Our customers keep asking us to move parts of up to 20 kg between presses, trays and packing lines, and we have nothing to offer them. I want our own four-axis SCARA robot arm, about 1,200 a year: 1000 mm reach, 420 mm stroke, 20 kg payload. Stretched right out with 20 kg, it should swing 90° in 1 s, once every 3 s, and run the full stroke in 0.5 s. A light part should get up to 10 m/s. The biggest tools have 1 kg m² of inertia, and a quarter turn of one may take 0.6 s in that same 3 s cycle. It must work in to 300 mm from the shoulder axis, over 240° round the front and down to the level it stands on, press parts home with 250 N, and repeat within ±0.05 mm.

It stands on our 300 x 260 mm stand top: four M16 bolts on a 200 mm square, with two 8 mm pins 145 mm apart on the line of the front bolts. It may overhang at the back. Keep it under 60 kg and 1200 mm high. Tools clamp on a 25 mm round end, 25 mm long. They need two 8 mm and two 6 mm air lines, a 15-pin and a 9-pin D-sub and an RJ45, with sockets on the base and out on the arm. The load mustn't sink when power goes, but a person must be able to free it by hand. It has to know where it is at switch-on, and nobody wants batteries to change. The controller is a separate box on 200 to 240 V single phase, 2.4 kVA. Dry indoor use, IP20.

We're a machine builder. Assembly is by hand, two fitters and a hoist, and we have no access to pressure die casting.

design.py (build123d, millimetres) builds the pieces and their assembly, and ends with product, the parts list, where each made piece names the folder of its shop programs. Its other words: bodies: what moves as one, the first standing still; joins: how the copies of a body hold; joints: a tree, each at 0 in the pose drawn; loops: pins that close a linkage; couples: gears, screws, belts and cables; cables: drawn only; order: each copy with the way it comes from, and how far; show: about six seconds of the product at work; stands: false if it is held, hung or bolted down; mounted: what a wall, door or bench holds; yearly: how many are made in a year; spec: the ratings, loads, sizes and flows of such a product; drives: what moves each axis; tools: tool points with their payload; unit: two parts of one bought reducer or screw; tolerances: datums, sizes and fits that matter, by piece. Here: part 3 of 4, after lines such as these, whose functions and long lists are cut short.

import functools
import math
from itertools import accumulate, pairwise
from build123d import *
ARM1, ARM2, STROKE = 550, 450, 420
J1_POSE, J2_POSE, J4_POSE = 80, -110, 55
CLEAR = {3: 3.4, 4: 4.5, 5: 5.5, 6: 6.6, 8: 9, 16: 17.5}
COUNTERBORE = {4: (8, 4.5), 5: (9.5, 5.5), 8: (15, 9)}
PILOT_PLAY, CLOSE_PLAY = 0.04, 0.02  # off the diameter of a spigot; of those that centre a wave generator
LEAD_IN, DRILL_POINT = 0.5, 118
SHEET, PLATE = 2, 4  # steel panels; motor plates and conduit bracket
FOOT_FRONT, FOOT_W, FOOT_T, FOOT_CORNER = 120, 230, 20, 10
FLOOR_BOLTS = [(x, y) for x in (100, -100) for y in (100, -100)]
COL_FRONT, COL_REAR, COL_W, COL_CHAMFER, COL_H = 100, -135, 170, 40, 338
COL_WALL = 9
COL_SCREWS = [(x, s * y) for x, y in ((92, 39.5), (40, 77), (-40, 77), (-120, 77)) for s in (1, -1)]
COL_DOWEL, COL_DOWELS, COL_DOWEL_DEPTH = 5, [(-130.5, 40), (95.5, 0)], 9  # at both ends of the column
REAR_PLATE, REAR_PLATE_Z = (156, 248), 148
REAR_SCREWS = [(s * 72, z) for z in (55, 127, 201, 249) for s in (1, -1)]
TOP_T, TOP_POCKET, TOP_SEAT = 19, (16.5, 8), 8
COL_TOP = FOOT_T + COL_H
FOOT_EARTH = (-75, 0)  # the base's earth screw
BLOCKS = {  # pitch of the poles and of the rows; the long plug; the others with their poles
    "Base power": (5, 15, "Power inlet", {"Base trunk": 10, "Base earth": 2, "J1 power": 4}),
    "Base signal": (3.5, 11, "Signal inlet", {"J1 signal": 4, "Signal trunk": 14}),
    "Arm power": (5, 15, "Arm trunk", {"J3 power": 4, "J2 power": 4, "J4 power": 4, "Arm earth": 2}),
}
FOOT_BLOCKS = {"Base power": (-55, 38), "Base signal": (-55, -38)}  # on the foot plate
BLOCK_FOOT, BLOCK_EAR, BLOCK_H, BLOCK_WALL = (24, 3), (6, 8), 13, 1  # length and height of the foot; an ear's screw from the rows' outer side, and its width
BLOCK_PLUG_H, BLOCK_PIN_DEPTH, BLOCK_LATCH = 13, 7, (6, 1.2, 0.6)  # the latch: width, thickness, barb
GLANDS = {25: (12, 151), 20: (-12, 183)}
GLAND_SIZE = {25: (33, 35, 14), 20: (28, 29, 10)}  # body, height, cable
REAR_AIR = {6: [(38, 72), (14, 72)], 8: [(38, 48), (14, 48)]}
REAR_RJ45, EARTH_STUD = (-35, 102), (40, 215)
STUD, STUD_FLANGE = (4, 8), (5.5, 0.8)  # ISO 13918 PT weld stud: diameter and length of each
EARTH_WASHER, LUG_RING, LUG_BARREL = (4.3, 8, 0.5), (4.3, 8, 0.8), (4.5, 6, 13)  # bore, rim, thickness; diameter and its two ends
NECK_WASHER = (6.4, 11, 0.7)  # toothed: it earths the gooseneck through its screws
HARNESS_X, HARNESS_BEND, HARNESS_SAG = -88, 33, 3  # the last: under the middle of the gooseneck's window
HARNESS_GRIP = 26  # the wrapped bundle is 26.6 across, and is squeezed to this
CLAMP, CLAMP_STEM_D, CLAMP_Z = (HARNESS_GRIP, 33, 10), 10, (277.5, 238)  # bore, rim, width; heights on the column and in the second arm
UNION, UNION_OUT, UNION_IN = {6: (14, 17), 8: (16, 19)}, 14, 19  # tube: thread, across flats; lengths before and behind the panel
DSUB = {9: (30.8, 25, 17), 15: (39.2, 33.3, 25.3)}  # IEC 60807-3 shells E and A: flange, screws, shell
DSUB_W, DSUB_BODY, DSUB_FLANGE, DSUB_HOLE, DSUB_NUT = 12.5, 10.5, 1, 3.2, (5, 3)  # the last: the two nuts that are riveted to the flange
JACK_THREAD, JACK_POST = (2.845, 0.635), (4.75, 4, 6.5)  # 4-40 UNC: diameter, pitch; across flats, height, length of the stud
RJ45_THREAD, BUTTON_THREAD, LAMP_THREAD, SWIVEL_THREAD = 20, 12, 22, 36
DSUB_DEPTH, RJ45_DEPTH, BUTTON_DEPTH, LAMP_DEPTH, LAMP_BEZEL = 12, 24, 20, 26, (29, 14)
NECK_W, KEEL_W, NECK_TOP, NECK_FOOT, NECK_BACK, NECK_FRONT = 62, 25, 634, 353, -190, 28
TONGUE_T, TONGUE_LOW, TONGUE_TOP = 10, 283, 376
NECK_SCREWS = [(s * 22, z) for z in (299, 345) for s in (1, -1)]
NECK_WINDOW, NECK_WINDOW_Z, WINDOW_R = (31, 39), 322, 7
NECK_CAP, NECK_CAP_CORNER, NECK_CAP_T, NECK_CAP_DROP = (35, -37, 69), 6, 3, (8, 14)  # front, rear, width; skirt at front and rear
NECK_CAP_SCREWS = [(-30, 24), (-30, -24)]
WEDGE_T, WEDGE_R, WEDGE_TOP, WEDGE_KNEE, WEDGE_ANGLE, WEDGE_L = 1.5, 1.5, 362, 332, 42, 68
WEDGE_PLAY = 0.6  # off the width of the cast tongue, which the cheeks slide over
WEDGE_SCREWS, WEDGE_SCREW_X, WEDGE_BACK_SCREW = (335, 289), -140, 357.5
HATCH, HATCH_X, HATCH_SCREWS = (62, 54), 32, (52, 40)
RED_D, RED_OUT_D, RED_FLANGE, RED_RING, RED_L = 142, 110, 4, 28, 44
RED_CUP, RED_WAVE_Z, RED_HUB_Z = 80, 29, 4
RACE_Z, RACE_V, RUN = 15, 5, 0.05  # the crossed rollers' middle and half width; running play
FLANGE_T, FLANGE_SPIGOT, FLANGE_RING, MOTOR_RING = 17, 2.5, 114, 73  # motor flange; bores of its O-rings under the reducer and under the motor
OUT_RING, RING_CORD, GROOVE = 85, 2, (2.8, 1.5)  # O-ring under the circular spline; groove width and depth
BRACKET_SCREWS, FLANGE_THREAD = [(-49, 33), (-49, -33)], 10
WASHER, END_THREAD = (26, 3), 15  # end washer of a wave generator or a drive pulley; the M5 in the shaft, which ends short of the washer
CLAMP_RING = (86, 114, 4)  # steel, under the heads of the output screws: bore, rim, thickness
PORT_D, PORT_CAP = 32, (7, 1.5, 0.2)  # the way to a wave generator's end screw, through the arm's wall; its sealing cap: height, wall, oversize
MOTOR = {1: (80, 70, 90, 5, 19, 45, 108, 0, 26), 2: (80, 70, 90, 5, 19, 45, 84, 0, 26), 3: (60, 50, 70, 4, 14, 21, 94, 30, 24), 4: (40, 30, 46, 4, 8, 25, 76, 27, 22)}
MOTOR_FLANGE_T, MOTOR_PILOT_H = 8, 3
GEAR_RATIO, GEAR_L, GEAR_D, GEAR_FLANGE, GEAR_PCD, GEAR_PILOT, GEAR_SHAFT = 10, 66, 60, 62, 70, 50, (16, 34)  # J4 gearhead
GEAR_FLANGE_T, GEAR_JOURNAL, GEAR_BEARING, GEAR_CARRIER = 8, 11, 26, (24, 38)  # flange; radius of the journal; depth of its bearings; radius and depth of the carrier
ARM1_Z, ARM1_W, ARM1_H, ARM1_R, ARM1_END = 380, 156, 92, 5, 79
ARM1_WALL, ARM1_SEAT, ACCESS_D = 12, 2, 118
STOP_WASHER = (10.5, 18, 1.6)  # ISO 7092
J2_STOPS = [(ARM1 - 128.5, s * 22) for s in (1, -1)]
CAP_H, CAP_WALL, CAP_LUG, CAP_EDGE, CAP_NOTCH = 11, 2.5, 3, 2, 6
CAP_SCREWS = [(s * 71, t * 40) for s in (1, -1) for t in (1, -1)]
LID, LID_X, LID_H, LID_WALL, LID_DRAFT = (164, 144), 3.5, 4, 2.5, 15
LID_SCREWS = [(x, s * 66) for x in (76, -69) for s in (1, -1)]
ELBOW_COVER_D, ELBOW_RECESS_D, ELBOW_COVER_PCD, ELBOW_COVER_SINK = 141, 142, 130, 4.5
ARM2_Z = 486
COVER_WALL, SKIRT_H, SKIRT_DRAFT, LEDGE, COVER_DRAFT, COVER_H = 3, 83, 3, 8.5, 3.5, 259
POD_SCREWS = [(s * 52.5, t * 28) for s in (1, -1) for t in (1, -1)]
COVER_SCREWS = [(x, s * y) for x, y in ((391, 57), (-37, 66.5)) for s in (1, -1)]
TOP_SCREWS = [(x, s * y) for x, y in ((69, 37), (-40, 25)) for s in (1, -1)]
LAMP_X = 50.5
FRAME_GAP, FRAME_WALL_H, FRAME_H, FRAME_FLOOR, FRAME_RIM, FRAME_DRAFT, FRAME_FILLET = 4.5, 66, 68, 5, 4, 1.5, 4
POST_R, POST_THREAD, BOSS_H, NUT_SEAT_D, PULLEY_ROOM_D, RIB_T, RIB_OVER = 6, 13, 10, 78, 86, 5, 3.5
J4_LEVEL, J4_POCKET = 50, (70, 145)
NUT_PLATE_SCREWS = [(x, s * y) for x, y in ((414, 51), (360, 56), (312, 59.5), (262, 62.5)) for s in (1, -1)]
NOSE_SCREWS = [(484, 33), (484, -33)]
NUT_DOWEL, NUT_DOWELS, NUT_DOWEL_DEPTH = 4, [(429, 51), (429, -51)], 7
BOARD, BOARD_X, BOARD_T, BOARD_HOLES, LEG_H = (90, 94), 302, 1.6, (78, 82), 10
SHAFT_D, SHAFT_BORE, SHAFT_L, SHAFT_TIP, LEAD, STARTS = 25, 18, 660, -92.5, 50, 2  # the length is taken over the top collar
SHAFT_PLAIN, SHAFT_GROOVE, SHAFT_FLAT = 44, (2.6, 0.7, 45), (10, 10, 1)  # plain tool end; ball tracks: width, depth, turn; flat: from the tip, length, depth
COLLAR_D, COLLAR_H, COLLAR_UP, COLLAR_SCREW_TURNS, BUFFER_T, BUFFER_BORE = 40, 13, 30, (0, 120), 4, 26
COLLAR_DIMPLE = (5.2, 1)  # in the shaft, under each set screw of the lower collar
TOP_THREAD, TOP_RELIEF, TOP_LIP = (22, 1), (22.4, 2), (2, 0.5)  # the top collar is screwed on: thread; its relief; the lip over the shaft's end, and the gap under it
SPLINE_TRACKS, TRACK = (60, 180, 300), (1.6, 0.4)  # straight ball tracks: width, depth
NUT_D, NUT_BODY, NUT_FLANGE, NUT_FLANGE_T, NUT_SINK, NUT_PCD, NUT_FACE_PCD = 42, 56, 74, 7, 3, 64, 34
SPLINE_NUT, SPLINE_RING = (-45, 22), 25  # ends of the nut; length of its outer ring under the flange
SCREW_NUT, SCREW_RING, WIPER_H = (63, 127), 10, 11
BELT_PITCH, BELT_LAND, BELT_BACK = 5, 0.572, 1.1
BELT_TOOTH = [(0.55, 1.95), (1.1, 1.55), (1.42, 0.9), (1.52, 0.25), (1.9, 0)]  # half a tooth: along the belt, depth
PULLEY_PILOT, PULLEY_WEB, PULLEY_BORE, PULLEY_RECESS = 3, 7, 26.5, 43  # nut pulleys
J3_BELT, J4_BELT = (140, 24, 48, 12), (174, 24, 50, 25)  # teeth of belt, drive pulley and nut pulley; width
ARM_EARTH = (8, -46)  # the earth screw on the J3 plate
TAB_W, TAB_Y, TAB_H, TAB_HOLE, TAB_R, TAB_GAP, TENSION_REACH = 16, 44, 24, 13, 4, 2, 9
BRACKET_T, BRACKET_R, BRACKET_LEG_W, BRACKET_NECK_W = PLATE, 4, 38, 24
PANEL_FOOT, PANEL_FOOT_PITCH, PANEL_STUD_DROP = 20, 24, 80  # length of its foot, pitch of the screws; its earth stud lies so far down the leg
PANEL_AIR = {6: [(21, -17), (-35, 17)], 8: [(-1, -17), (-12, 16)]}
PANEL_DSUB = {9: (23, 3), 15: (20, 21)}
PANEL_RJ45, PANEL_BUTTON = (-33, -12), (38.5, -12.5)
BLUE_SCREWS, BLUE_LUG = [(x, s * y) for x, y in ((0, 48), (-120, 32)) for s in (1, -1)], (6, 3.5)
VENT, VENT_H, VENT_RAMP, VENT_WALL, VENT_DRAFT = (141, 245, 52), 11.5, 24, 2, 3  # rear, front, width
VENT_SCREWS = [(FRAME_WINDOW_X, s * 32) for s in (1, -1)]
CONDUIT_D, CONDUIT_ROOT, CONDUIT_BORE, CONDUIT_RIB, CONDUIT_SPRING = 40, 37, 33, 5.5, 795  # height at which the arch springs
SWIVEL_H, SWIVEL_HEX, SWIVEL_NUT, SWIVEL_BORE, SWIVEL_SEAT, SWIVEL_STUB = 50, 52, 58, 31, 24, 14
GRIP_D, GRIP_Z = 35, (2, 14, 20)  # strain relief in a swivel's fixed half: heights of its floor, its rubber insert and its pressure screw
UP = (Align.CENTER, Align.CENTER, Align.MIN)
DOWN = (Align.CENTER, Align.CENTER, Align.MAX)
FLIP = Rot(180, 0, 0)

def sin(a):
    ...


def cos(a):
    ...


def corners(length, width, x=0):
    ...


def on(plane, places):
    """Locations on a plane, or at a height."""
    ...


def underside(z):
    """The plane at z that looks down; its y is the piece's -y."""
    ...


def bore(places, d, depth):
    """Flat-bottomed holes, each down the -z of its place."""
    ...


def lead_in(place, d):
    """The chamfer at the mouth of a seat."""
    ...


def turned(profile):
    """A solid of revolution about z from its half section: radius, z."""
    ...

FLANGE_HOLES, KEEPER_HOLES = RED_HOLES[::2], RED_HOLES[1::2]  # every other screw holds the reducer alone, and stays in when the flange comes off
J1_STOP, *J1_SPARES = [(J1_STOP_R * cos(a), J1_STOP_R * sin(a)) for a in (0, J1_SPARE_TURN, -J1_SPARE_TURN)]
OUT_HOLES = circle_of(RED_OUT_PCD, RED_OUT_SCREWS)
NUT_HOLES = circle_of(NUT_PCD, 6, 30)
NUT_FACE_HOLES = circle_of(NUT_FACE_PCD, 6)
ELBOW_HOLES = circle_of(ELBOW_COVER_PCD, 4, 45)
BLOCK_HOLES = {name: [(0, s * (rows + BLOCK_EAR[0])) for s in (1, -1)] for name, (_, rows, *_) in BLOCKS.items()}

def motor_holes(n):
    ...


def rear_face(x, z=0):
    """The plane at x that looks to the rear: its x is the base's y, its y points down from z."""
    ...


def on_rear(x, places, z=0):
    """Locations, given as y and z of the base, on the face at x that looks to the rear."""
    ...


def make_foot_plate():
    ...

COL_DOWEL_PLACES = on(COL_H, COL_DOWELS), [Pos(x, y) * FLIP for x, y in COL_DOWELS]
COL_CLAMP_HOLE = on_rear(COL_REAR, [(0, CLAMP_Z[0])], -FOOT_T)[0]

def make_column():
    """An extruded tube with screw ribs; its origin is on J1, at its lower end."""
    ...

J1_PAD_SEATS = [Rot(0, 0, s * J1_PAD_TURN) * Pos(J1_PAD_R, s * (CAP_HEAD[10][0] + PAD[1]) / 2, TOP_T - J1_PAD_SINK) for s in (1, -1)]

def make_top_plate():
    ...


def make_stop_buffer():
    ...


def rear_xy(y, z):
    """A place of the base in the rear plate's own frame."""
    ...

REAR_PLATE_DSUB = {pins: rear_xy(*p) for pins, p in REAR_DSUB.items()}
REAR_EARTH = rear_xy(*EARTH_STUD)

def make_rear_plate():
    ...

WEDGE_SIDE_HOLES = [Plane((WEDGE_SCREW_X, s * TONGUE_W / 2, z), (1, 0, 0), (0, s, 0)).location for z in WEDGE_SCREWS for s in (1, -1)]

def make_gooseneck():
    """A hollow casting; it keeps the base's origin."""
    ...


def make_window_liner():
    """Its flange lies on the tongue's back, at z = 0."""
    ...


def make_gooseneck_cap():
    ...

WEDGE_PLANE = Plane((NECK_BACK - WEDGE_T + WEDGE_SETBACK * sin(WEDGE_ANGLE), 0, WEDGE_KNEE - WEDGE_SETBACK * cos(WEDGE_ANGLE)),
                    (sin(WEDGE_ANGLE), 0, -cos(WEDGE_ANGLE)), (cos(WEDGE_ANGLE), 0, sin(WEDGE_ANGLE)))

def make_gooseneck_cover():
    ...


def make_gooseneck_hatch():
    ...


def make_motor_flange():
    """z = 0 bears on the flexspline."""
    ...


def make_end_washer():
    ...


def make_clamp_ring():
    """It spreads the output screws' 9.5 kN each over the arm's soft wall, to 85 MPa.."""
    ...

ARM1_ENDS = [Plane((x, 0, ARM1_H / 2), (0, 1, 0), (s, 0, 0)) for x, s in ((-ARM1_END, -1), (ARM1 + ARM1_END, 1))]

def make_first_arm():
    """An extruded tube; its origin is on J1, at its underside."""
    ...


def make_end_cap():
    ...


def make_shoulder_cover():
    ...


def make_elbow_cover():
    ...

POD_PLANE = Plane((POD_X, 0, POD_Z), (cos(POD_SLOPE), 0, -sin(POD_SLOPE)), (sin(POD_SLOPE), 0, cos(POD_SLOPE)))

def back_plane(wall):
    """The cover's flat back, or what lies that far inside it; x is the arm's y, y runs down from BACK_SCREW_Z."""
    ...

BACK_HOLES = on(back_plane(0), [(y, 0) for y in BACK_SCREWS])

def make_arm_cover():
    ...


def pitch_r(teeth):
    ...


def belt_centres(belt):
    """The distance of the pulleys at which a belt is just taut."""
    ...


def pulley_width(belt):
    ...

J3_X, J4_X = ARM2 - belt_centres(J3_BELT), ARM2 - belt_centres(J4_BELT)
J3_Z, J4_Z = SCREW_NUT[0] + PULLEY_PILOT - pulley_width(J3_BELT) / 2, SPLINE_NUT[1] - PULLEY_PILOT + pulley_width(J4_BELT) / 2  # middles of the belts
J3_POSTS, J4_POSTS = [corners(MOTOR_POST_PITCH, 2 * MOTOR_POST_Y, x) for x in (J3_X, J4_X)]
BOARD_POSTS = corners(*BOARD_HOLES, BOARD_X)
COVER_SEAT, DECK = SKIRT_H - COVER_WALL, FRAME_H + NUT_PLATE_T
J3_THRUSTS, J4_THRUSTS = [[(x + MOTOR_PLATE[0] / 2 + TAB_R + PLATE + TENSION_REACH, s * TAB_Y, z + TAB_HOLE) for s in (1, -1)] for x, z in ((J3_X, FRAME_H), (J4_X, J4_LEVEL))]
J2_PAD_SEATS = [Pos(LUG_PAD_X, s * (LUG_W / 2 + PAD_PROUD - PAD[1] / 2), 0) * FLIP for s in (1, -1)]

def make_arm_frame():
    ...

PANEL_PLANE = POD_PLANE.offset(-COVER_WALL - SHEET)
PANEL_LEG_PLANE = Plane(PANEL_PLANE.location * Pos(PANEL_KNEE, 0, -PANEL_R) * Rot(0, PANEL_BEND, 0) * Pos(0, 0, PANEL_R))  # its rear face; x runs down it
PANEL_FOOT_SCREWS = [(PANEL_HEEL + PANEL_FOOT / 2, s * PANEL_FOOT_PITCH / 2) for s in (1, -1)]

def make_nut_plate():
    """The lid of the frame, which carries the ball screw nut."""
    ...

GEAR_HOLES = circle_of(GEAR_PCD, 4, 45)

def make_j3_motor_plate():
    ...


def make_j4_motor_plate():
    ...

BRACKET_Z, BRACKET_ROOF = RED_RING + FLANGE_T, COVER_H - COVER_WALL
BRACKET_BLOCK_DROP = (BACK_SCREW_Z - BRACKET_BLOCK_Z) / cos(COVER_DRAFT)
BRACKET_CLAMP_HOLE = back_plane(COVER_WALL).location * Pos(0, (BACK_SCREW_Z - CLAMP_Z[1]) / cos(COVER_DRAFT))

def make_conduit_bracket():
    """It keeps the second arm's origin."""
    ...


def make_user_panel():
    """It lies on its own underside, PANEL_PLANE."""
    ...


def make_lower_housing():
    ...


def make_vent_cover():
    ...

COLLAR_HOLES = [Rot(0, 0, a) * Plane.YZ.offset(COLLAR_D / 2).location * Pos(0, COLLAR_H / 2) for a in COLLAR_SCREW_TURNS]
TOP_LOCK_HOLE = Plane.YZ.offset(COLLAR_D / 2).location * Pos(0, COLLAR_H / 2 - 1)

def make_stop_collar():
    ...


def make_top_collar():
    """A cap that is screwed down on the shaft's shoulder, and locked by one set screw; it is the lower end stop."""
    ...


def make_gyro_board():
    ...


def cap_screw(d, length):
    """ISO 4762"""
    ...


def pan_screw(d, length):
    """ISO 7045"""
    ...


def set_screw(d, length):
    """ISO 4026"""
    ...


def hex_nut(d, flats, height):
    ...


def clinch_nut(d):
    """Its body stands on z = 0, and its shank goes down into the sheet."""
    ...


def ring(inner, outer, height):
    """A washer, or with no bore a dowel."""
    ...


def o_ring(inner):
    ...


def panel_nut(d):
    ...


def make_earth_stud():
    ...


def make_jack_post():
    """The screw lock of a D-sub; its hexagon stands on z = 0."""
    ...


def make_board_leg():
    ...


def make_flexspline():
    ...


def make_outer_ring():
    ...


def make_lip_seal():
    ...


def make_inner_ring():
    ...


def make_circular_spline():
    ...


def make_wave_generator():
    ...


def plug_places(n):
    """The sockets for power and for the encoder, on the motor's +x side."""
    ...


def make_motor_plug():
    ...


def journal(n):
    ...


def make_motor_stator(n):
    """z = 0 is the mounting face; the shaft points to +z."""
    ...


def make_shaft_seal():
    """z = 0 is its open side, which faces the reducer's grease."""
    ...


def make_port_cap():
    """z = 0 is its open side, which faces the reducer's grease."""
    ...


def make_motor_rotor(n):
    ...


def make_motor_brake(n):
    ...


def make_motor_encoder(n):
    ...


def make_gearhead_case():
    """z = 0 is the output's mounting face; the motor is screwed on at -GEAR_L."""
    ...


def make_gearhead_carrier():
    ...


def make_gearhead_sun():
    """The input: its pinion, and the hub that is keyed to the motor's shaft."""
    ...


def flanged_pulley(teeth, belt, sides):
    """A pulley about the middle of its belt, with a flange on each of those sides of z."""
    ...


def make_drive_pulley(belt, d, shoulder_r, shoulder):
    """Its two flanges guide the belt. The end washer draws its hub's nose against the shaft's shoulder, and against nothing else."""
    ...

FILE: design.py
def make_nut_pulley(belt, under):
    """z = 0 is the side toward the nut, whose end fits the pilot. Its one flange lies under the belt, which slides on and off at the top."""
    width = pulley_width(belt)
    with BuildPart() as pulley:
        add(Pos(0, 0, width / 2) * flanged_pulley(belt[2], belt, [under]))
        bore([underside(0).location], NUT_D, PULLEY_PILOT)
        lead_in(underside(0).location, NUT_D)
        bore(on(width, [(0, 0)]), PULLEY_RECESS, width - PULLEY_PILOT - PULLEY_WEB)
        bore(on(width, [(0, 0)]), PULLEY_BORE, width)
        bore(on(width, NUT_FACE_HOLES), CLEAR[4], width)
    return pulley.part


def belt_geometry(belt):
    r1, r2, c = pitch_r(belt[1]), pitch_r(belt[2]), belt_centres(belt)
    a = math.asin((r1 - r2) / c)
    return r1, r2, c, a, c * math.cos(a)


def belt_point(belt, s, h):
    """The point s along the loop, clockwise from the top of the motor pulley, and h outside the pitch line."""
    r1, r2, c, a, run = belt_geometry(belt)
    s %= belt[0] * BELT_PITCH
    wrap = r2 * (math.pi - 2 * a)
    if s < run:
        return (r1 + h) * math.sin(a) + s * math.cos(a), (r1 + h) * math.cos(a) - s * math.sin(a)
    if s < run + wrap:
        t = math.pi / 2 - a - (s - run) / r2
        return c + (r2 + h) * math.cos(t), (r2 + h) * math.sin(t)
    if s < 2 * run + wrap:
        s -= run + wrap
        return c + (r2 + h) * math.sin(a) - s * math.cos(a), -(r2 + h) * math.cos(a) - s * math.sin(a)
    t = a - math.pi / 2 - (s - 2 * run - wrap) / r1
    return (r1 + h) * math.cos(t), (r1 + h) * math.sin(t)


def belt_phase(belt, nut_turn):
    """Where the belt's first tooth lies, and how the motor pulley stands, when the nut's pulley is turned so."""
    r1, r2, _, a, run = belt_geometry(belt)
    first = (run + r2 * (math.pi / 2 - a - math.radians(nut_turn))) % BELT_PITCH
    return first, math.degrees(math.pi / 2 - a - first / r1)


def make_belt(belt, nut_turn):
    r1, r2, c, a, _ = belt_geometry(belt)
    first, width = belt_phase(belt, nut_turn)[0], belt[3]
    half = [(u, -BELT_LAND + 0.04 - depth) for u, depth in BELT_TOOTH]
    inside = [belt_point(belt, first + k * BELT_PITCH + u, h) for k in range(belt[0]) for u, h in [(-u, h) for u, h in half[::-1]] + half]
    r1, r2 = r1 + BELT_BACK, r2 + BELT_BACK
    top1, top2 = (r1 * math.sin(a), r1 * math.cos(a)), (c + r2 * math.sin(a), r2 * math.cos(a))
    with BuildPart() as loop:
        with BuildLine(Plane.XY.offset(-width / 2)) as back:
            Line(top1, top2)
            ThreePointArc(top2, (c + r2, 0), (top2[0], -top2[1]))
            Line((top2[0], -top2[1]), (top1[0], -top1[1]))
            ThreePointArc((top1[0], -top1[1]), (-r1, 0), top1)
        extrude(Face(back.wire(), [Wire.make_polygon([(x, y, -width / 2) for x, y in inside])]), amount=width, dir=(0, 0, 1))
    return loop.part


SHAFT_SHOULDER, SHAFT_END = SHAFT_L - COLLAR_H, SHAFT_L - sum(TOP_LIP)


def make_shaft():
    """The hollow ball screw spline shaft, from its tool end: 25 h7, a flat and a conical seat; its top end is threaded."""
    r, stub, (width, depth, phase) = SHAFT_D / 2, TOP_THREAD[0] / 2, SHAFT_GROOVE
    first = SHAFT_PLAIN + 4
    with BuildPart() as shaft:
        add(turned([(SHAFT_BORE / 2, 0), (r - LEAD_IN, 0), (r, LEAD_IN), (r, SHAFT_SHOULDER), (stub, SHAFT_SHOULDER), (stub, SHAFT_END - LEAD_IN), (stub - LEAD_IN, SHAFT_END), (SHAFT_BORE / 2, SHAFT_END)]))
        section = Face(Wire.make_polygon([(r + 0.2, 0, -width / 2 - 0.2), (r - depth, 0, -width / 5), (r - depth, 0, width / 5), (r + 0.2, 0, width / 2 + 0.2)]))
        turn = Solid.sweep(section, Wire([Edge.make_helix(LEAD, LEAD, r)]), is_frenet=True)
        for k in range(round((SHAFT_SHOULDER - first) / LEAD)):
            for start in range(STARTS):
                add(Pos(0, 0, first + k * LEAD) * Rot(0, 0, phase + 360 * start / STARTS) * turn, mode=Mode.SUBTRACT)
        bore([Pos(0, 0, COLLAR_UP) * place for place in COLLAR_HOLES], COLLAR_DIMPLE[0], COLLAR_D / 2 - r + COLLAR_DIMPLE[1])
        with Locations(*[Rot(0, 0, a) * Pos(r, 0, SHAFT_PLAIN) for a in SPLINE_TRACKS]):
            Box(2 * TRACK[1], TRACK[0], SHAFT_L, align=UP, mode=Mode.SUBTRACT)
        with Locations((r, 0, SHAFT_FLAT[0])):
            Box(2 * SHAFT_FLAT[2], SHAFT_D, SHAFT_FLAT[1], align=UP, mode=Mode.SUBTRACT)
        with Locations(Rot(0, 0, -90) * Pos(r - 2, 0, SHAFT_FLAT[0] + SHAFT_FLAT[1] / 2) * Rot(0, 90, 0)):
            Cone(0.2, 2.7, 2.5, align=UP, mode=Mode.SUBTRACT)
    return shaft.part


def nut_ring(low, seat):
    """A nut's outer ring with its flange; the support balls' track runs at the flange's underside."""
    r, top = NUT_D / 2 + RUN, seat + NUT_FLANGE_T
    with BuildPart() as outer:
        add(turned([(r, low), ((NUT_BODY - PILOT_PLAY) / 2 - LEAD_IN, low), ((NUT_BODY - PILOT_PLAY) / 2, low + LEAD_IN), ((NUT_BODY - PILOT_PLAY) / 2, seat), (NUT_FLANGE / 2, seat), (NUT_FLANGE / 2, top), (r, top),
                    (r, seat + 3), (r + 3, seat), (r, seat - 3)]))
        with Locations(*on(top, NUT_HOLES)):
            CounterBoreHole(CLEAR[4] / 2, COUNTERBORE[4][0] / 2, NUT_SINK)
    return outer.part


def make_spline_nut_ring():
    return nut_ring(BOSS_H - SPLINE_RING, BOSS_H)


def make_screw_nut_ring():
    return nut_ring(DECK - SCREW_RING, DECK)


def make_spline_nut():
    (low, top), r, hole, end = SPLINE_NUT, NUT_D / 2 - PILOT_PLAY / 2, SHAFT_D / 2 + RUN, NUT_D / 2 - 2
    with BuildPart() as nut:
        add(turned([(hole, low), (end, low), (end, low + 7), (r, low + 7), (r, BOSS_H - 3), (r + 3, BOSS_H), (r, BOSS_H + 3), (r, top - LEAD_IN), (r - LEAD_IN, top), (hole, top)]))
        with Locations(*[Rot(0, 0, a) * Pos(hole, 0, low + 8) for a in SPLINE_TRACKS]):  # the rows of balls
            Box(2 * TRACK[1], TRACK[0] - 2 * RUN, top - low - 16, align=UP)
        bore(on(top, NUT_FACE_HOLES), 4, 9)
    return nut.part


def make_screw_nut():
    (low, top), r, hole, seat = SCREW_NUT, NUT_D / 2 - PILOT_PLAY / 2, SHAFT_D / 2 + RUN, DECK
    with BuildPart() as nut:
        add(turned([(hole, low), (r - LEAD_IN, low), (r, low + LEAD_IN), (r, seat - 3), (r + 3, seat), (r, seat + 3), (r, top - WIPER_H), (r - 2, top - WIPER_H), (r - 2, top), (hole, top)]))
        bore(on(underside(low), NUT_FACE_HOLES), 4, 9)
    return nut.part


def make_swivel_body():
    hole, r = SWIVEL_BORE / 2, CONDUIT_D / 2
    with BuildPart() as body:
        add(turned([(hole, -SWIVEL_STUB), (SWIVEL_THREAD / 2, -SWIVEL_STUB), (SWIVEL_THREAD / 2, 1), (r, 1), (r, 14), (r + 2, 14), (r + 2, 17), (r, 17), (r, GRIP_Z[2]), (hole, GRIP_Z[2])]))
        add(hex_nut(SWIVEL_THREAD - 2, SWIVEL_HEX, 7))
        bore(on(GRIP_Z[2], [(0, 0)]), GRIP_D, GRIP_Z[2] - GRIP_Z[0])
    return body.part


def make_grip_screw():
    """It squeezes the slit rubber insert onto the harness; its mouth flares, and has four slots for a spanner."""
    hole, r, height = HARNESS_GRIP / 2 + 1, GRIP_D / 2, GRIP_Z[2] - GRIP_Z[1]
    with BuildPart() as screw:
        add(turned([(hole, 0), (r, 0), (r, height), (SWIVEL_BORE / 2, height), (hole, height / 2)]))
        with Locations(*[Pos(0, 0, height) * Rot(0, 0, a) for a in (0, 90)]):
            Box(GRIP_D, 3, 2, align=DOWN, mode=Mode.SUBTRACT)
    return screw.part


def make_swivel_nut():
    hole, r, out = SWIVEL_BORE / 2, CONDUIT_D / 2 + RUN, SWIVEL_NUT / 2
    with BuildPart() as nut:
        add(turned([(r, 7.1), (SWIVEL_HEX / 2, 7.1), (SWIVEL_HEX / 2, 21), (out, 21), (out, SWIVEL_H - 7), (r + 3, SWIVEL_H), (r - RUN, SWIVEL_H), (r - RUN, SWIVEL_SEAT), (hole, SWIVEL_SEAT), (hole, 20.1),
                    (r, 20.1), (r, 17.1), (r + 2, 17.1), (r + 2, 13.9), (r, 13.9)]))
        add(Pos(0, 0, 14) * hex_nut(SWIVEL_HEX - 3, SWIVEL_HEX + 0.4, 7))
        with BuildSketch(Plane.XY.offset(23)):  # grip flutes
            with PolarLocations(out + 0.8, 20):
                Circle(2.4)
        extrude(amount=SWIVEL_H, mode=Mode.SUBTRACT)
    return nut.part


CONDUIT_ENDS = (NECK_TOP + NECK_CAP_T, ARM2_Z + BRACKET_ROOF)  # heights of the two swivels
CONDUIT_LEGS = [CONDUIT_SPRING - z - SWIVEL_SEAT for z in CONDUIT_ENDS]
CONDUIT_L = sum(CONDUIT_LEGS) + math.pi * ARM1 / 2


def conduit_plane(s):
    """The conduit's cross-section s along it from the gooseneck; x points into the arch."""
    a = math.degrees(min(max(s - CONDUIT_LEGS[0], 0) / (ARM1 / 2), math.pi))
    over = min(s - CONDUIT_LEGS[0], 0) - max(s - CONDUIT_L + CONDUIT_LEGS[1], 0)
    return Plane((ARM1 / 2 * (1 - cos(a)), 0, CONDUIT_SPRING + ARM1 / 2 * sin(a) + over), (cos(a), 0, -sin(a)), (sin(a), 0, cos(a)))


def make_conduit():
    ribs = round((CONDUIT_L - 3) / CONDUIT_RIB)
    pitch = CONDUIT_L / (ribs + 0.5)
    rows = [(pitch * (k + f), d) for k in range(ribs + 1) for f, d in ((0, CONDUIT_D), (0.5, CONDUIT_D), (0.65, CONDUIT_ROOT), (0.85, CONDUIT_ROOT))][:-2]
    inside = [0, *[CONDUIT_LEGS[0] + math.pi * ARM1 / 2 * k / 36 for k in range(37)], CONDUIT_L]
    rows += [(s, CONDUIT_BORE) for s in inside[::-1]]
    rims = [Edge.make_circle(d / 2, conduit_plane(s)) for s, d in rows]
    return Solid(Shell([Face.make_surface_from_curves(a, b) for a, b in zip(rims, rims[1:] + rims[:1])])).fix()


def make_gland(thread):
    body, height, cable = GLAND_SIZE[thread]
    hole = cable + 2 * RUN
    with BuildPart() as gland:
        add(turned([(hole / 2, -10), (thread / 2, -10), (thread / 2, 10), (body / 2 - 2, 10), (body / 2 - 2, height - 5), (body / 2 - 3.5, height - 1.5), (hole / 2 + 2, height), (hole / 2, height)]))
        add(hex_nut(thread - 2, body - 3, 5))
        add(Pos(0, 0, 9) * hex_nut(thread - 2, body - 3, height - 17))
    return gland.part


def make_air_union(tube):
    thread, flats = UNION[tube]
    hole, r = tube / 2, thread / 2
    with BuildPart() as union:
        add(turned([(hole, -UNION_IN), (r - 1.5, -UNION_IN), (r - 1.5, 3 - UNION_IN), (r, 3 - UNION_IN), (r, UNION_OUT - 3), (hole + 1, UNION_OUT - 3), (hole + 1, UNION_OUT - 1.5), (r - 1, UNION_OUT - 1.5),
                    (r - 1, UNION_OUT), (hole, UNION_OUT), (hole, 2), (hole - 1, 2), (hole - 1, -4), (hole, -4)]))
        add(hex_nut(thread - 2, flats, 5))
    return union.part


def make_dsub(pins):
    """z = 0 is the front of its flange, which lies behind the panel."""
    flange, screws, shell = DSUB[pins]
    nuts = on(0, [(screws / 2, 0), (-screws / 2, 0)])
    with BuildPart() as socket:
        with BuildSketch():
            RectangleRounded(flange, DSUB_W, 1)
        extrude(amount=-DSUB_FLANGE)
        with BuildSketch() as d_shape:
            Trapezoid(shell, 8, 80)
            fillet(d_shape.vertices(), 2)
        extrude(amount=6)
        with BuildSketch(Plane.XY.offset(6)):
            add(d_shape.sketch)
            offset(amount=-0.6)
        extrude(amount=-4, mode=Mode.SUBTRACT)
        with BuildSketch():
            RectangleRounded(shell + 2, DSUB_BODY, 3)
        extrude(amount=-DSUB_DEPTH)
        with Locations(*nuts):
            Cylinder(DSUB_NUT[0] / 2, DSUB_FLANGE + DSUB_NUT[1], align=DOWN)
        bore(nuts, JACK_THREAD[0], DSUB_FLANGE + DSUB_NUT[1])
    return socket.part


def make_rj45():
    with BuildPart() as socket:
        with BuildSketch():
            RectangleRounded(25, 24, 5)
        extrude(amount=4)
        Cylinder(RJ45_THREAD / 2, RJ45_DEPTH, align=DOWN)
        with BuildSketch(Plane.XY.offset(4)):
            Rectangle(9, 12)
            with Locations((-5, 0)):
                Rectangle(4, 6)
        extrude(amount=-14, mode=Mode.SUBTRACT)
    return socket.part


def make_button_body():
    return turned([(0, -BUTTON_DEPTH), (BUTTON_THREAD / 2, -BUTTON_DEPTH), (BUTTON_THREAD / 2, 0), (7, 0), (7, 7), (4, 7), (4, 2), (0, 2)])


def make_button_cap():
    return turned([(0, 2), (4, 2), (4, 8), (6.5, 8), (6.5, 11), (5.5, 12), (0, 12)])


def make_lamp_body():
    r, h = LAMP_BEZEL[0] / 2, LAMP_BEZEL[1]
    return turned([(0, -LAMP_DEPTH), (LAMP_THREAD / 2, -LAMP_DEPTH), (LAMP_THREAD / 2, 0), (r, 0), (r, h), (0, h)])


def make_lamp_lens():
    r, h = LAMP_BEZEL[0] / 2 - 1.5, LAMP_BEZEL[1]
    with BuildPart() as lens:
        with Locations((0, 0, h)):
            Cylinder(r, 13, align=UP)
        fillet(lens.edges().group_by(Axis.Z)[-1], 11)
    return lens.part


def block_plugs(block):
    """Each plug of a terminal block: its block, its place on it, its poles, and the pole that bears its coding rib."""
    pitch, rows, long, others = BLOCKS[block]
    poles = sum(others.values())
    plugs = {long: (block, Pos(0, -rows / 2, BLOCK_H) * Rot(0, 0, 180), poles, poles - 1)}
    for k, (name, end) in enumerate(zip(others, accumulate(others.values()))):
        plugs[name] = block, Pos(pitch * (end - others[name] / 2 - poles / 2), rows / 2, BLOCK_H), others[name], k % others[name]
    return plugs


BLOCK_PLUGS = {name: sizes for block in BLOCKS for name, sizes in block_plugs(block).items()}


@functools.cache
def make_block_plug(name):
    """z = 0 lies on the block; the latch is on +y."""
    block, _, poles, code = BLOCK_PLUGS[name]
    (pitch, rows, *_), (width, thick, barb) = BLOCKS[block], BLOCK_LATCH
    side, low = rows / 2 + BLOCK_WALL / 2, 1 - BLOCK_PIN_DEPTH
    with BuildPart() as plug:
        Box(poles * pitch - 0.4, rows - BLOCK_WALL, BLOCK_PLUG_H, align=UP)
        with BuildSketch():
            with GridLocations(pitch, 0, poles, 1):
                Rectangle(pitch - BLOCK_WALL, rows / 2)
            with Locations((pitch * (code - (poles - 1) / 2), -rows / 4)):
                Rectangle(1, 2)
        extrude(amount=-BLOCK_PIN_DEPTH)
        with BuildSketch(Plane.YZ):
            Polygon((0, 2), (side, 2), (side, low + 2), (side - barb, low + 2), (side, low), (side + thick, low), (side + thick, 4), (0, 4), align=None)
        extrude(amount=width / 2, both=True)
    return plug.part


def make_terminal_block(name):
    pitch, rows, _, others = BLOCKS[name]
    length, height = BLOCK_FOOT
    with BuildPart() as block:
        with BuildSketch():
            Rectangle(length, 2 * rows + BLOCK_WALL)
            SlotCenterToCenter(2 * (rows + BLOCK_EAR[0]), BLOCK_EAR[1], rotation=90)
        extrude(amount=height)
        with Locations((0, 0, height)):
            Box(pitch * sum(others.values()) + BLOCK_WALL, 2 * rows + BLOCK_WALL, BLOCK_H - height, align=UP)
        for plug, (_, place, *_) in block_plugs(name).items():
            add(place * make_block_plug(plug), mode=Mode.SUBTRACT)
        bore(on(height, BLOCK_HOLES[name]), CLEAR[3], height)
    return block.part


def make_earth_lug():
    d, near, far = LUG_BARREL
    with BuildPart() as lug:
        add(ring(*LUG_RING))
        with Locations((0, -near + 1, 0)):
            Box(d - 1, 4, LUG_RING[2], align=UP)
        with BuildSketch(Plane.XZ.offset(near)):
            with Locations((0, d / 2)):
                Circle(d / 2)
        extrude(amount=far - near)
    return lug.part


def make_harness_clamp(stem):
    """A ring on a tapped stem; the harness runs along y."""
    inner, outer, width = CLAMP
    with BuildPart() as clamp:
        Cylinder(CLAMP_STEM_D / 2 - 0.5, stem - inner / 2 - 1, align=UP)
        add(Pos(0, width / 2, stem) * Rot(90, 0, 0) * ring(inner, outer, width))
        bore([underside(0).location], 4, 12)
    return clamp.part


# ======================================================================== Places
BASE = Rot(0, 0, -90)
LINK1 = BASE * Rot(0, 0, J1_POSE) * Pos(0, 0, ARM1_Z)
LINK2 = LINK1 * Pos(ARM1, 0, ARM2_Z - ARM1_Z) * Rot(0, 0, J2_POSE)
NOSE = LINK2 * Pos(ARM2, 0, 0)
QUILL = NOSE * Rot(0, 0, J4_POSE)
TIP = QUILL * Pos(0, 0, SHAFT_TIP)
ARCH = LINK1 * Pos(0, 0, -ARM1_Z)
J1_IN, J1_OUT = BASE * Pos(0, 0, COL_TOP + TOP_SEAT - RED_RING), LINK1 * Pos(0, 0, ARM1_SEAT - RED_L)
J2_IN, J2_OUT = LINK2 * Pos(0, 0, RED_RING) * FLIP, LINK1 * Pos(ARM1, 0, ARM1_H - ARM1_SEAT + RED_L) * FLIP
J3_SEAT, J4_SEAT = LINK2 * Pos(J3_X, 0, FRAME_H), LINK2 * Pos(J4_X, 0, J4_LEVEL)
J3_TURN, J4_TURN = Rot(0, 0, belt_phase(J3_BELT, 0)[1]), Rot(0, 0, belt_phase(J4_BELT, J4_POSE)[1])
GEAR = J4_SEAT * Pos(0, 0, PLATE) * FLIP
MOTOR_AT = {1: J1_IN * Pos(0, 0, -FLANGE_T) * Rot(0, 0, 90), 2: J2_IN * Pos(0, 0, -FLANGE_T), 3: J3_SEAT * Pos(0, 0, PLATE) * Rot(0, 0, 90) * FLIP, 4: GEAR * Pos(0, 0, -GEAR_L) * Rot(0, 0, 90)}
ARM_FLOORS = [j * Pos(0, 0, RED_L + ARM1_WALL - ARM1_SEAT) for j in (J1_OUT, J2_OUT)]  # the inside of the first arm's wall, behind each reducer
J3_WHEEL, J4_WHEEL = LINK2 * Pos(J3_X, 0, J3_Z), LINK2 * Pos(J4_X, 0, J4_Z)
# The end washers of the two wave generators and of the two drive pulleys
WASHERS = [*[j * Pos(0, 0, RED_WAVE_Z) for j in (J1_IN, J2_IN)], *[w * Pos(0, 0, -pulley_width(belt) / 2) * FLIP for w, belt in ((J3_WHEEL, J3_BELT), (J4_WHEEL, J4_BELT))]]
SCREW_PULLEY, SPLINE_PULLEY = NOSE * Pos(0, 0, SCREW_NUT[0] + PULLEY_PILOT) * FLIP, QUILL * Pos(0, 0, SPLINE_NUT[1] - PULLEY_PILOT)
LOW_COLLAR, TOP_COLLAR = TIP * Pos(0, 0, COLLAR_UP), TIP * Pos(0, 0, SHAFT_SHOULDER)
REAR = BASE * rear_face(COL_REAR, REAR_PLATE_Z).location
REAR_OUT = REAR * Pos(0, 0, SHEET)
HATCH_AT = BASE * WEDGE_PLANE.location * Pos(HATCH_X, 0) * FLIP
PANEL_OUT = LINK2 * POD_PLANE.location * Pos(0, 0, -COVER_WALL)
ROOF_TOP = LINK2 * Pos(0, 0, BRACKET_ROOF)
END_CAPS = [LINK1 * face.location for face in ARM1_ENDS]
ELBOW_COVER = LINK1 * Pos(ARM1, 0, ELBOW_COVER_SINK) * FLIP
BLOCK_AT = {**{name: BASE * Pos(x, y, FOOT_T) * Rot(0, 0, 180 * (y < 0)) for name, (x, y) in FOOT_BLOCKS.items()}, "Arm power": LINK2 * back_plane(COVER_WALL).location * Pos(0, BRACKET_BLOCK_DROP, -BRACKET_T) * Rot(0, 180, 0)}
PLUG_AT = {name: BLOCK_AT[block] * place for name, (block, place, *_) in BLOCK_PLUGS.items()}
BOARD_AT = LINK2 * Pos(BOARD_X, 0, DECK + LEG_H)
SWIVELS = [BASE * Pos(0, 0, CONDUIT_ENDS[0]), ROOF_TOP]
UNIONS = {d: [*[REAR_OUT * Pos(*rear_xy(*p)) for p in REAR_AIR[d]], *[PANEL_OUT * Pos(*p) for p in PANEL_AIR[d]]] for d in UNION}
DSUBS = {n: [REAR * Pos(*REAR_PLATE_DSUB[n]), PANEL_OUT * Pos(*PANEL_DSUB[n], -SHEET)] for n in DSUB}
RJ45S = [REAR_OUT * Pos(*rear_xy(*REAR_RJ45)), PANEL_OUT * Pos(*PANEL_RJ45)]
GLAND_AT = {d: REAR_OUT * Pos(*rear_xy(*p)) for d, p in GLANDS.items()}
BUTTON, LAMP = PANEL_OUT * Pos(*PANEL_BUTTON), ROOF_TOP * Pos(LAMP_X, 0)

STUDS = [REAR * Pos(*REAR_EARTH) * FLIP, LINK2 * PANEL_LEG_PLANE.location * Pos(PANEL_STUD_DROP, 0) * Rot(0, 0, 180) * FLIP]
EARTHS = [STUDS[0] * Pos(0, 0, STUD_FLANGE[1]), J3_SEAT * Pos(*ARM_EARTH, PLATE) * Rot(0, 0, -90), BASE * Pos(*FOOT_EARTH, FOOT_T) * Rot(0, 0, 90), STUDS[1] * Pos(0, 0, STUD_FLANGE[1])]
EARTH_LUGS = [p * Pos(0, 0, EARTH_WASHER[2]) for p in EARTHS]
ON_LUGS = [p * Pos(0, 0, LUG_RING[2]) for p in EARTH_LUGS]
JACK_POSTS = [DSUBS[n][k] * Pos(s * DSUB[n][1] / 2, 0, SHEET) for k in (0, 1) for n in DSUB for s in (1, -1)]
BRACKET_FEET = [LINK2 * place for place in on(BRACKET_Z + BRACKET_T, BRACKET_SCREWS)]
NECK_FEET = [BASE * place for place in on_rear(COL_REAR - TONGUE_T, NECK_SCREWS)]
CLAMPS = [BASE * Pos(0, 0, FOOT_T) * COL_CLAMP_HOLE * Pos(0, 0, -COL_WALL) * FLIP, LINK2 * BRACKET_CLAMP_HOLE * Pos(0, 0, -BRACKET_T) * FLIP]
CLAMP_STEMS = (HARNESS_X - COL_REAR - COL_WALL, -BRACKET_CLAMP_HOLE.position.X / cos(COVER_DRAFT) - BRACKET_T)
BEHIND = Pos(0, 0, -SHEET) * FLIP  # a lock nut behind a panel
TENSIONERS = [LINK2 * Pos(*p) * Rot(0, -90, 0) for p in J3_THRUSTS + J4_THRUSTS]
PADS = [*[BASE * Pos(0, 0, COL_TOP) * seat for seat in J1_PAD_SEATS], *[LINK2 * seat for seat in J2_PAD_SEATS]]


def down(frame, z, places):
    """Screws whose heads bear at z and whose shanks point down the frame's -z."""
    return [frame * Pos(x, y, z) for x, y in places]


def up(frame, z, places):
    return [place * FLIP for place in down(frame, z, places)]


STOP_SEATS = up(LINK1, 0, [J1_STOP]) + down(LINK1, ARM1_H, J2_STOPS)

if __name__ == "__main__":
    flexspline, outer_ring, lip_seal, inner_ring = make_flexspline(), make_outer_ring(), make_lip_seal(), make_inner_ring()
    circular_spline, wave_generator, plug = make_circular_spline(), make_wave_generator(), make_motor_plug()
    motor_flange, end_washer, end_cap, jack_post, earth_stud = make_motor_flange(), make_end_washer(), make_end_cap(), make_jack_post(), make_earth_stud()
    swivel_body, swivel_nut, board_leg, rj45 = make_swivel_body(), make_swivel_nut(), make_board_leg(), make_rj45()
    clamp_ring, port_cap, shaft_seal = make_clamp_ring(), make_port_cap(), make_shaft_seal()
    union_6, union_8, dsub_9, dsub_15, buffer, earth_lug = make_air_union(6), make_air_union(8), make_dsub(9), make_dsub(15), make_stop_buffer(), make_earth_lug()
    assembly = Compound(children=[
        BASE * make_foot_plate(),  # Foot plate-1
        BASE * Pos(0, 0, FOOT_T) * make_column(),  # Column-1
        BASE * Pos(0, 0, COL_TOP) * make_top_plate(),  # Top plate-1
        REAR * make_rear_plate(),  # Rear plate-1
        BASE * make_gooseneck(),  # Gooseneck-1
        BASE * rear_face(COL_REAR - TONGUE_T, NECK_WINDOW_Z).location * make_window_liner(),  # Window liner-1
        BASE * Pos(0, 0, NECK_TOP) * make_gooseneck_cap(),  # Gooseneck cap-1
        BASE * WEDGE_PLANE.location * make_gooseneck_cover(),  # Gooseneck cover-1
        HATCH_AT * make_gooseneck_hatch(),  # Gooseneck hatch-1
        *[p * pan_screw(3, 6) for p in down(HATCH_AT, WEDGE_T, corners(*HATCH_SCREWS))],  # Hatch screw
        *[p * clinch_nut(3) for p in up(HATCH_AT, -WEDGE_T, corners(*HATCH_SCREWS))],  # Hatch clinch nut
        *[p * cap_screw(16, FOOT_T) for p in down(BASE, FOOT_T, FLOOR_BOLTS)],  # Floor bolt
        *[p * cap_screw(8, 25) for p in up(BASE, COUNTERBORE[8][1], COL_SCREWS) + down(BASE, COL_TOP + TOP_T - TOP_POCKET[1], COL_SCREWS)],  # Column screw
        *[BASE * Pos(0, 0, FOOT_T) * p * Pos(0, 0, -COL_DOWEL_DEPTH) * ring(0, COL_DOWEL, 16) for end in COL_DOWEL_PLACES for p in end],  # Column dowel
        *[BASE * p * pan_screw(4, 8) for p in on_rear(COL_REAR - SHEET, REAR_SCREWS)],  # Rear plate screw
        *[p * ring(*NECK_WASHER) for p in NECK_FEET],  # Gooseneck lock washer
        *[p * Pos(0, 0, NECK_WASHER[2]) * cap_screw(6, 20) for p in NECK_FEET],  # Gooseneck screw
        *[p * pan_screw(4, 8) for p in down(BASE, CONDUIT_ENDS[0], NECK_CAP_SCREWS)],  # Gooseneck cap screw
        *[BASE * p * pan_screw(3, 6) for p in [q * Pos(0, 0, WEDGE_PLAY / 2 + WEDGE_T) for q in WEDGE_SIDE_HOLES] + on_rear(NECK_BACK - WEDGE_T, [(0, WEDGE_BACK_SCREW)])],  # Gooseneck cover screw
        *[p * ring(*EARTH_WASHER) for p in EARTHS + BRACKET_FEET],  # Earth lock washer
        *[p * earth_lug for p in EARTH_LUGS],  # Earth lug
        *[p * earth_stud for p in STUDS],  # Earth stud
        *[p * hex_nut(4, 7, 3.2) for p in ON_LUGS[::3]],  # Earth nut
        ON_LUGS[1] * pan_screw(4, 6),  # Arm earth screw-1
        ON_LUGS[2] * pan_screw(4, 8),  # Base earth screw-1
        CLAMPS[0] * make_harness_clamp(CLAMP_STEMS[0]),  # Base harness clamp-1
        CLAMPS[1] * make_harness_clamp(CLAMP_STEMS[1]),  # Arm harness clamp-1
        CLAMPS[0] * FLIP * Pos(0, 0, COL_WALL) * cap_screw(4, 20),  # Base clamp screw-1
        CLAMPS[1] * FLIP * Pos(0, 0, BRACKET_T) * pan_screw(4, 12),  # Harness clamp screw-1
        GLAND_AT[25] * make_gland(25),  # Power gland-1
        GLAND_AT[20] * make_gland(20),  # Signal gland-1
        GLAND_AT[25] * BEHIND * panel_nut(25),  # Lock nut M25-1
        *[p * BEHIND * panel_nut(20) for p in [GLAND_AT[20], *RJ45S]],  # Lock nut M20
        *[p * union_6 for p in UNIONS[6]],  # Air union 6
        *[p * union_8 for p in UNIONS[8]],  # Air union 8
        *[p * BEHIND * panel_nut(UNION[6][0]) for p in UNIONS[6]],  # Lock nut M14
        *[p * BEHIND * panel_nut(UNION[8][0]) for p in UNIONS[8]],  # Lock nut M16
        *[p * dsub_9 for p in DSUBS[9]],  # D-sub 9 socket
        *[p * dsub_15 for p in DSUBS[15]],  # D-sub 15 socket
        *[p * jack_post for p in JACK_POSTS],  # D-sub jack post
        *[p * rj45 for p in RJ45S],  # RJ45 socket
        BLOCK_AT["Base power"] * make_terminal_block("Base power"),  # Base power connector-1
        PLUG_AT["Power inlet"] * make_block_plug("Power inlet"),  # Power inlet plug-1
        PLUG_AT["Base trunk"] * make_block_plug("Base trunk"),  # Base trunk plug-1
        PLUG_AT["Base earth"] * make_block_plug("Base earth"),  # Base earth plug-1
        PLUG_AT["J1 power"] * make_block_plug("J1 power"),  # J1 power plug-1
        BLOCK_AT["Base signal"] * make_terminal_block("Base signal"),  # Base signal connector-1
        PLUG_AT["Signal inlet"] * make_block_plug("Signal inlet"),  # Signal inlet plug-1
        PLUG_AT["Signal trunk"] * make_block_plug("Signal trunk"),  # Signal trunk plug-1
        PLUG_AT["J1 signal"] * make_block_plug("J1 signal"),  # J1 signal plug-1
        BLOCK_AT["Arm power"] * make_terminal_block("Arm power"),  # Arm power connector-1
        PLUG_AT["Arm trunk"] * make_block_plug("Arm trunk"),  # Arm trunk plug-1
        PLUG_AT["J2 power"] * make_block_plug("J2 power"),  # J2 power plug-1
        PLUG_AT["J3 power"] * make_block_plug("J3 power"),  # J3 power plug-1
        PLUG_AT["J4 power"] * make_block_plug("J4 power"),  # J4 power plug-1
        PLUG_AT["Arm earth"] * make_block_plug("Arm earth"),  # Arm earth plug-1
        *[p * pan_screw(3, 8) for name in FOOT_BLOCKS for p in down(BLOCK_AT[name], BLOCK_FOOT[1], BLOCK_HOLES[name])],  # Base connector screw
        *[p * pan_screw(3, 6) for p in down(BLOCK_AT["Arm power"], BLOCK_FOOT[1], BLOCK_HOLES["Arm power"])],  # Arm connector screw
        *[p * buffer for p in PADS],  # Stop buffer

        J1_IN * flexspline,  # J1 flexspline-1
        J1_IN * outer_ring,  # J1 bearing outer ring-1
        J1_IN * lip_seal,  # J1 lip seal-1
        J1_OUT * inner_ring,  # J1 bearing inner ring-1
        J1_OUT * circular_spline,  # J1 circular spline-1
        J1_IN * Rot(0, 0, 90) * wave_generator,  # J1 wave generator-1
        MOTOR_AT[1] * make_motor_stator(1),  # J1 motor stator-1
        MOTOR_AT[1] * Pos(0, 0, MOTOR_PILOT_H) * shaft_seal,  # J1 shaft seal-1
        MOTOR_AT[1] * make_motor_rotor(1),  # J1 motor rotor-1
        MOTOR_AT[1] * make_motor_encoder(1),  # J1 motor encoder-1
        *[MOTOR_AT[1] * p * plug for p in plug_places(1)],  # J1 motor plug
        J2_IN * flexspline,  # J2 flexspline-1
        J2_IN * outer_ring,  # J2 bearing outer ring-1
        J2_IN * lip_seal,  # J2 lip seal-1
        J2_OUT * inner_ring,  # J2 bearing inner ring-1
        J2_OUT * circular_spline,  # J2 circular spline-1
        J2_IN * wave_generator,  # J2 wave generator-1
        MOTOR_AT[2] * make_motor_stator(2),  # J2 motor stator-1
        MOTOR_AT[2] * Pos(0, 0, MOTOR_PILOT_H) * shaft_seal,  # J2 shaft seal-1
        MOTOR_AT[2] * make_motor_rotor(2),  # J2 motor rotor-1
        MOTOR_AT[2] * make_motor_encoder(2),  # J2 motor encoder-1
        *[MOTOR_AT[2] * p * plug for p in plug_places(2)],  # J2 motor plug
        *[j * motor_flange for j in (J1_IN, J2_IN)],  # Motor flange
        *[j * Pos(0, 0, -GROOVE[1] / 2) * o_ring(FLANGE_RING) for j in (J1_IN, J2_IN)],  # Flange O-ring
        *[j * Pos(0, 0, GROOVE[1] / 2 - FLANGE_T) * o_ring(MOTOR_RING) for j in (J1_IN, J2_IN)],  # Motor O-ring
        *[j * Pos(0, 0, RED_L + GROOVE[1] / 2) * o_ring(OUT_RING) for j in (J1_OUT, J2_OUT)],  # Output O-ring
        *[p * end_washer for p in WASHERS],  # End washer
        *[p * Pos(0, 0, WASHER[1]) * cap_screw(5, 16) for p in WASHERS],  # End screw, thread lock
        *[p * cap_screw(5, 16) for n in (1, 2) for p in up(MOTOR_AT[n], -MOTOR_FLANGE_T, motor_holes(n))],  # Motor screw M5
        *[p * cap_screw(5, 40) for j in (J1_IN, J2_IN) for p in up(j, 0, KEEPER_HOLES)],  # Reducer screw, thread lock
        *[p * cap_screw(5, 50) for j in (J1_IN, J2_IN) for p in up(j, COUNTERBORE[5][1] - FLANGE_T, FLANGE_HOLES)],  # Motor flange screw, thread lock
        *[p * clamp_ring for p in ARM_FLOORS],  # Clamp ring
        *[p * cap_screw(5, 40) for floor in ARM_FLOORS for p in down(floor, CLAMP_RING[2], OUT_HOLES)],  # Output screw, thread lock
        *[p * Pos(0, 0, -PORT_CAP[0]) * port_cap for p in ARM_FLOORS],  # Port cap

        LINK1 * make_first_arm(),  # First arm-1
        *[p * end_cap for p in END_CAPS],  # End cap
        LINK1 * Pos(0, 0, ARM1_H) * make_shoulder_cover(),  # Shoulder cover-1
        ELBOW_COVER * make_elbow_cover(),  # Elbow cover-1
        *[p * pan_screw(4, 10) for cap in END_CAPS for p in down(cap, CAP_LUG, CAP_SCREWS)],  # End cap screw
        *[p * pan_screw(4, 10) for p in down(LINK1, ARM1_H + LID_H, LID_SCREWS)],  # Shoulder cover screw
        *[p * pan_screw(3, 8) for p in down(ELBOW_COVER, SHEET, ELBOW_HOLES)],  # Elbow cover screw
        *[p * ring(*STOP_WASHER) for p in STOP_SEATS],  # Stop washer
        *[p * Pos(0, 0, STOP_WASHER[2]) * cap_screw(10, 16) for p in STOP_SEATS],  # Stop bolt, thread lock

        LINK2 * make_arm_frame(),  # Arm frame-1
        LINK2 * make_arm_cover(),  # Arm cover-1
        NOSE * make_lower_housing(),  # Lower housing-1
        LINK2 * make_vent_cover(),  # Vent cover-1
        NOSE * Pos(0, 0, FRAME_H) * make_nut_plate(),  # Nut plate-1
        J3_SEAT * make_j3_motor_plate(),  # J3 motor plate-1
        J4_SEAT * make_j4_motor_plate(),  # J4 motor plate-1
        LINK2 * make_conduit_bracket(),  # Conduit bracket-1
        LINK2 * PANEL_PLANE.location * make_user_panel(),  # User panel-1
        *[p * cap_screw(4, 12) for p in down(LINK2, DECK + SHEET, PANEL_FOOT_SCREWS)],  # Panel foot screw
        BOARD_AT * make_gyro_board(),  # Gyro board-1
        *[p * board_leg for p in down(LINK2, DECK, BOARD_POSTS)],  # Board leg
        *[p * pan_screw(3, 6) for p in down(BOARD_AT, BOARD_T, corners(*BOARD_HOLES))],  # Board screw
        *[p * pan_screw(4, 10) for p in down(LINK2, SKIRT_H, COVER_SCREWS)],  # Cover screw
        *[p * pan_screw(4, 8) for p in down(LINK2, COVER_H, TOP_SCREWS) + [LINK2 * q for q in BACK_HOLES]],  # Cover bracket screw
        *[p * pan_screw(4, 8) for p in down(PANEL_OUT, COVER_WALL, POD_SCREWS)],  # Panel screw
        *[p * clinch_nut(4) for p in up(PANEL_OUT, -SHEET, POD_SCREWS)],  # Panel clinch nut
        *[p * pan_screw(4, 12) for p in up(NOSE, -BLUE_LUG[1], BLUE_SCREWS)],  # Lower housing screw
        *[p * pan_screw(3, 10) for p in up(LINK2, -VENT_WALL - 0.5, VENT_SCREWS)],  # Vent cover screw
        *[p * Pos(0, 0, EARTH_WASHER[2]) * cap_screw(4, 12) for p in BRACKET_FEET],  # Bracket screw
        *[p * cap_screw(5, 16) for p in down(LINK2, DECK - COUNTERBORE[5][1], NUT_PLATE_SCREWS)],  # Nut plate screw
        *[p * cap_screw(4, 16) for p in down(LINK2, DECK - COUNTERBORE[4][1], NOSE_SCREWS)],  # Nose screw
        *[p * ring(0, NUT_DOWEL, 16) for p in down(LINK2, FRAME_H - NUT_DOWEL_DEPTH, NUT_DOWELS)],  # Nut plate dowel
        *[p * cap_screw(5, 16) for p in down(LINK2, FRAME_H + PLATE + 1, J3_POSTS) + down(LINK2, J4_LEVEL + PLATE + 1, J4_POSTS)],  # Motor plate screw
        *[p * ring(5.3, 10, 1) for p in down(LINK2, FRAME_H + PLATE, J3_POSTS) + down(LINK2, J4_LEVEL + PLATE, J4_POSTS)],  # Motor plate washer
        *[p * Pos(0, 0, 16) * cap_screw(4, 16) for p in TENSIONERS],  # Tension screw
        *[p * Pos(0, 0, TENSION_REACH - TAB_GAP + PLATE) * hex_nut(4, 7, 3.2) for p in TENSIONERS],  # Tension lock nut
        BUTTON * make_button_body(),  # Brake release button-1
        BUTTON * make_button_cap(),  # Brake release button cap-1
        BUTTON * BEHIND * panel_nut(BUTTON_THREAD),  # Lock nut M12-1
        LAMP * make_lamp_body(),  # Lamp-1
        LAMP * make_lamp_lens(),  # Lamp lens-1
        LAMP * Pos(0, 0, -BRACKET_T) * FLIP * panel_nut(LAMP_THREAD),  # Lock nut M22-1
        ROOF_TOP * Pos(0, 0, -BRACKET_T) * FLIP * hex_nut(SWIVEL_THREAD, 46, 8),  # Weld nut-1

        MOTOR_AT[3] * make_motor_stator(3),  # J3 motor stator-1
        J3_SEAT * Pos(0, 0, PLATE) * J3_TURN * FLIP * make_motor_rotor(3),  # J3 motor rotor-1
        MOTOR_AT[3] * make_motor_brake(3),  # J3 motor brake-1
        MOTOR_AT[3] * make_motor_encoder(3),  # J3 motor encoder-1
        *[MOTOR_AT[3] * p * plug for p in plug_places(3)],  # J3 motor plug
        *[p * cap_screw(4, 12) for p in up(MOTOR_AT[3], -MOTOR_FLANGE_T, motor_holes(3))],  # J3 motor screw
        J3_WHEEL * J3_TURN * make_drive_pulley(J3_BELT, MOTOR[3][4], journal(3), FRAME_H + PLATE - MOTOR_PILOT_H - J3_Z),  # J3 motor pulley-1
        J3_WHEEL * make_belt(J3_BELT, 0),  # J3 belt-1
        MOTOR_AT[4] * make_motor_stator(4),  # J4 motor stator-1
        MOTOR_AT[4] * make_motor_rotor(4),  # J4 motor rotor-1
        MOTOR_AT[4] * make_motor_brake(4),  # J4 motor brake-1
        MOTOR_AT[4] * make_motor_encoder(4),  # J4 motor encoder-1
        *[MOTOR_AT[4] * p * plug for p in plug_places(4)],  # J4 motor plug
        *[p * cap_screw(4, 16) for p in up(MOTOR_AT[4], -MOTOR_FLANGE_T, motor_holes(4))],  # J4 motor screw
        GEAR * make_gearhead_case(),  # J4 gearhead case-1
        J4_SEAT * Pos(0, 0, PLATE) * J4_TURN * FLIP * make_gearhead_carrier(),  # J4 gearhead carrier-1
        GEAR * Rot(0, 0, 90) * make_gearhead_sun(),  # J4 gearhead sun-1
        *[p * cap_screw(5, 12) for p in up(GEAR, -GEAR_FLANGE_T, GEAR_HOLES)],  # Gearhead screw
        J4_WHEEL * J4_TURN * make_drive_pulley(J4_BELT, GEAR_SHAFT[0], GEAR_JOURNAL, J4_LEVEL + PLATE - MOTOR_PILOT_H - J4_Z),  # J4 drive pulley-1
        J4_WHEEL * make_belt(J4_BELT, J4_POSE),  # J4 belt-1

        TIP * make_shaft(),  # Ball screw spline shaft-1
        NOSE * make_spline_nut_ring(),  # Spline nut outer ring-1
        QUILL * make_spline_nut(),  # Spline nut-1
        NOSE * make_screw_nut_ring(),  # Screw nut outer ring-1
        NOSE * make_screw_nut(),  # Screw nut-1
        SPLINE_PULLEY * make_nut_pulley(J4_BELT, -1),  # Spline nut pulley-1
        SCREW_PULLEY * make_nut_pulley(J3_BELT, 1),  # Screw nut pulley-1
        *[p * cap_screw(4, 12) for z in (BOSS_H, DECK) for p in down(NOSE, z + NUT_FLANGE_T - NUT_SINK, NUT_HOLES)],  # Nut flange screw
        *[p * cap_screw(4, 14) for w in (SPLINE_PULLEY, SCREW_PULLEY) for p in down(w, PULLEY_PILOT + PULLEY_WEB, NUT_FACE_HOLES)],  # Pulley screw, thread lock
        LOW_COLLAR * make_stop_collar(),  # Stop collar-1
        *[LOW_COLLAR * p * Pos(0, 0, 6 - COLLAR_DIMPLE[1] - (COLLAR_D - SHAFT_D) / 2) * set_screw(5, 6) for p in COLLAR_HOLES],  # Collar set screw, thread lock
        TOP_COLLAR * make_top_collar(),  # Top collar-1
        TOP_COLLAR * TOP_LOCK_HOLE * Pos(0, 0, 8 - (COLLAR_D - TOP_THREAD[0]) / 2) * set_screw(5, 8),  # Top collar lock screw-1
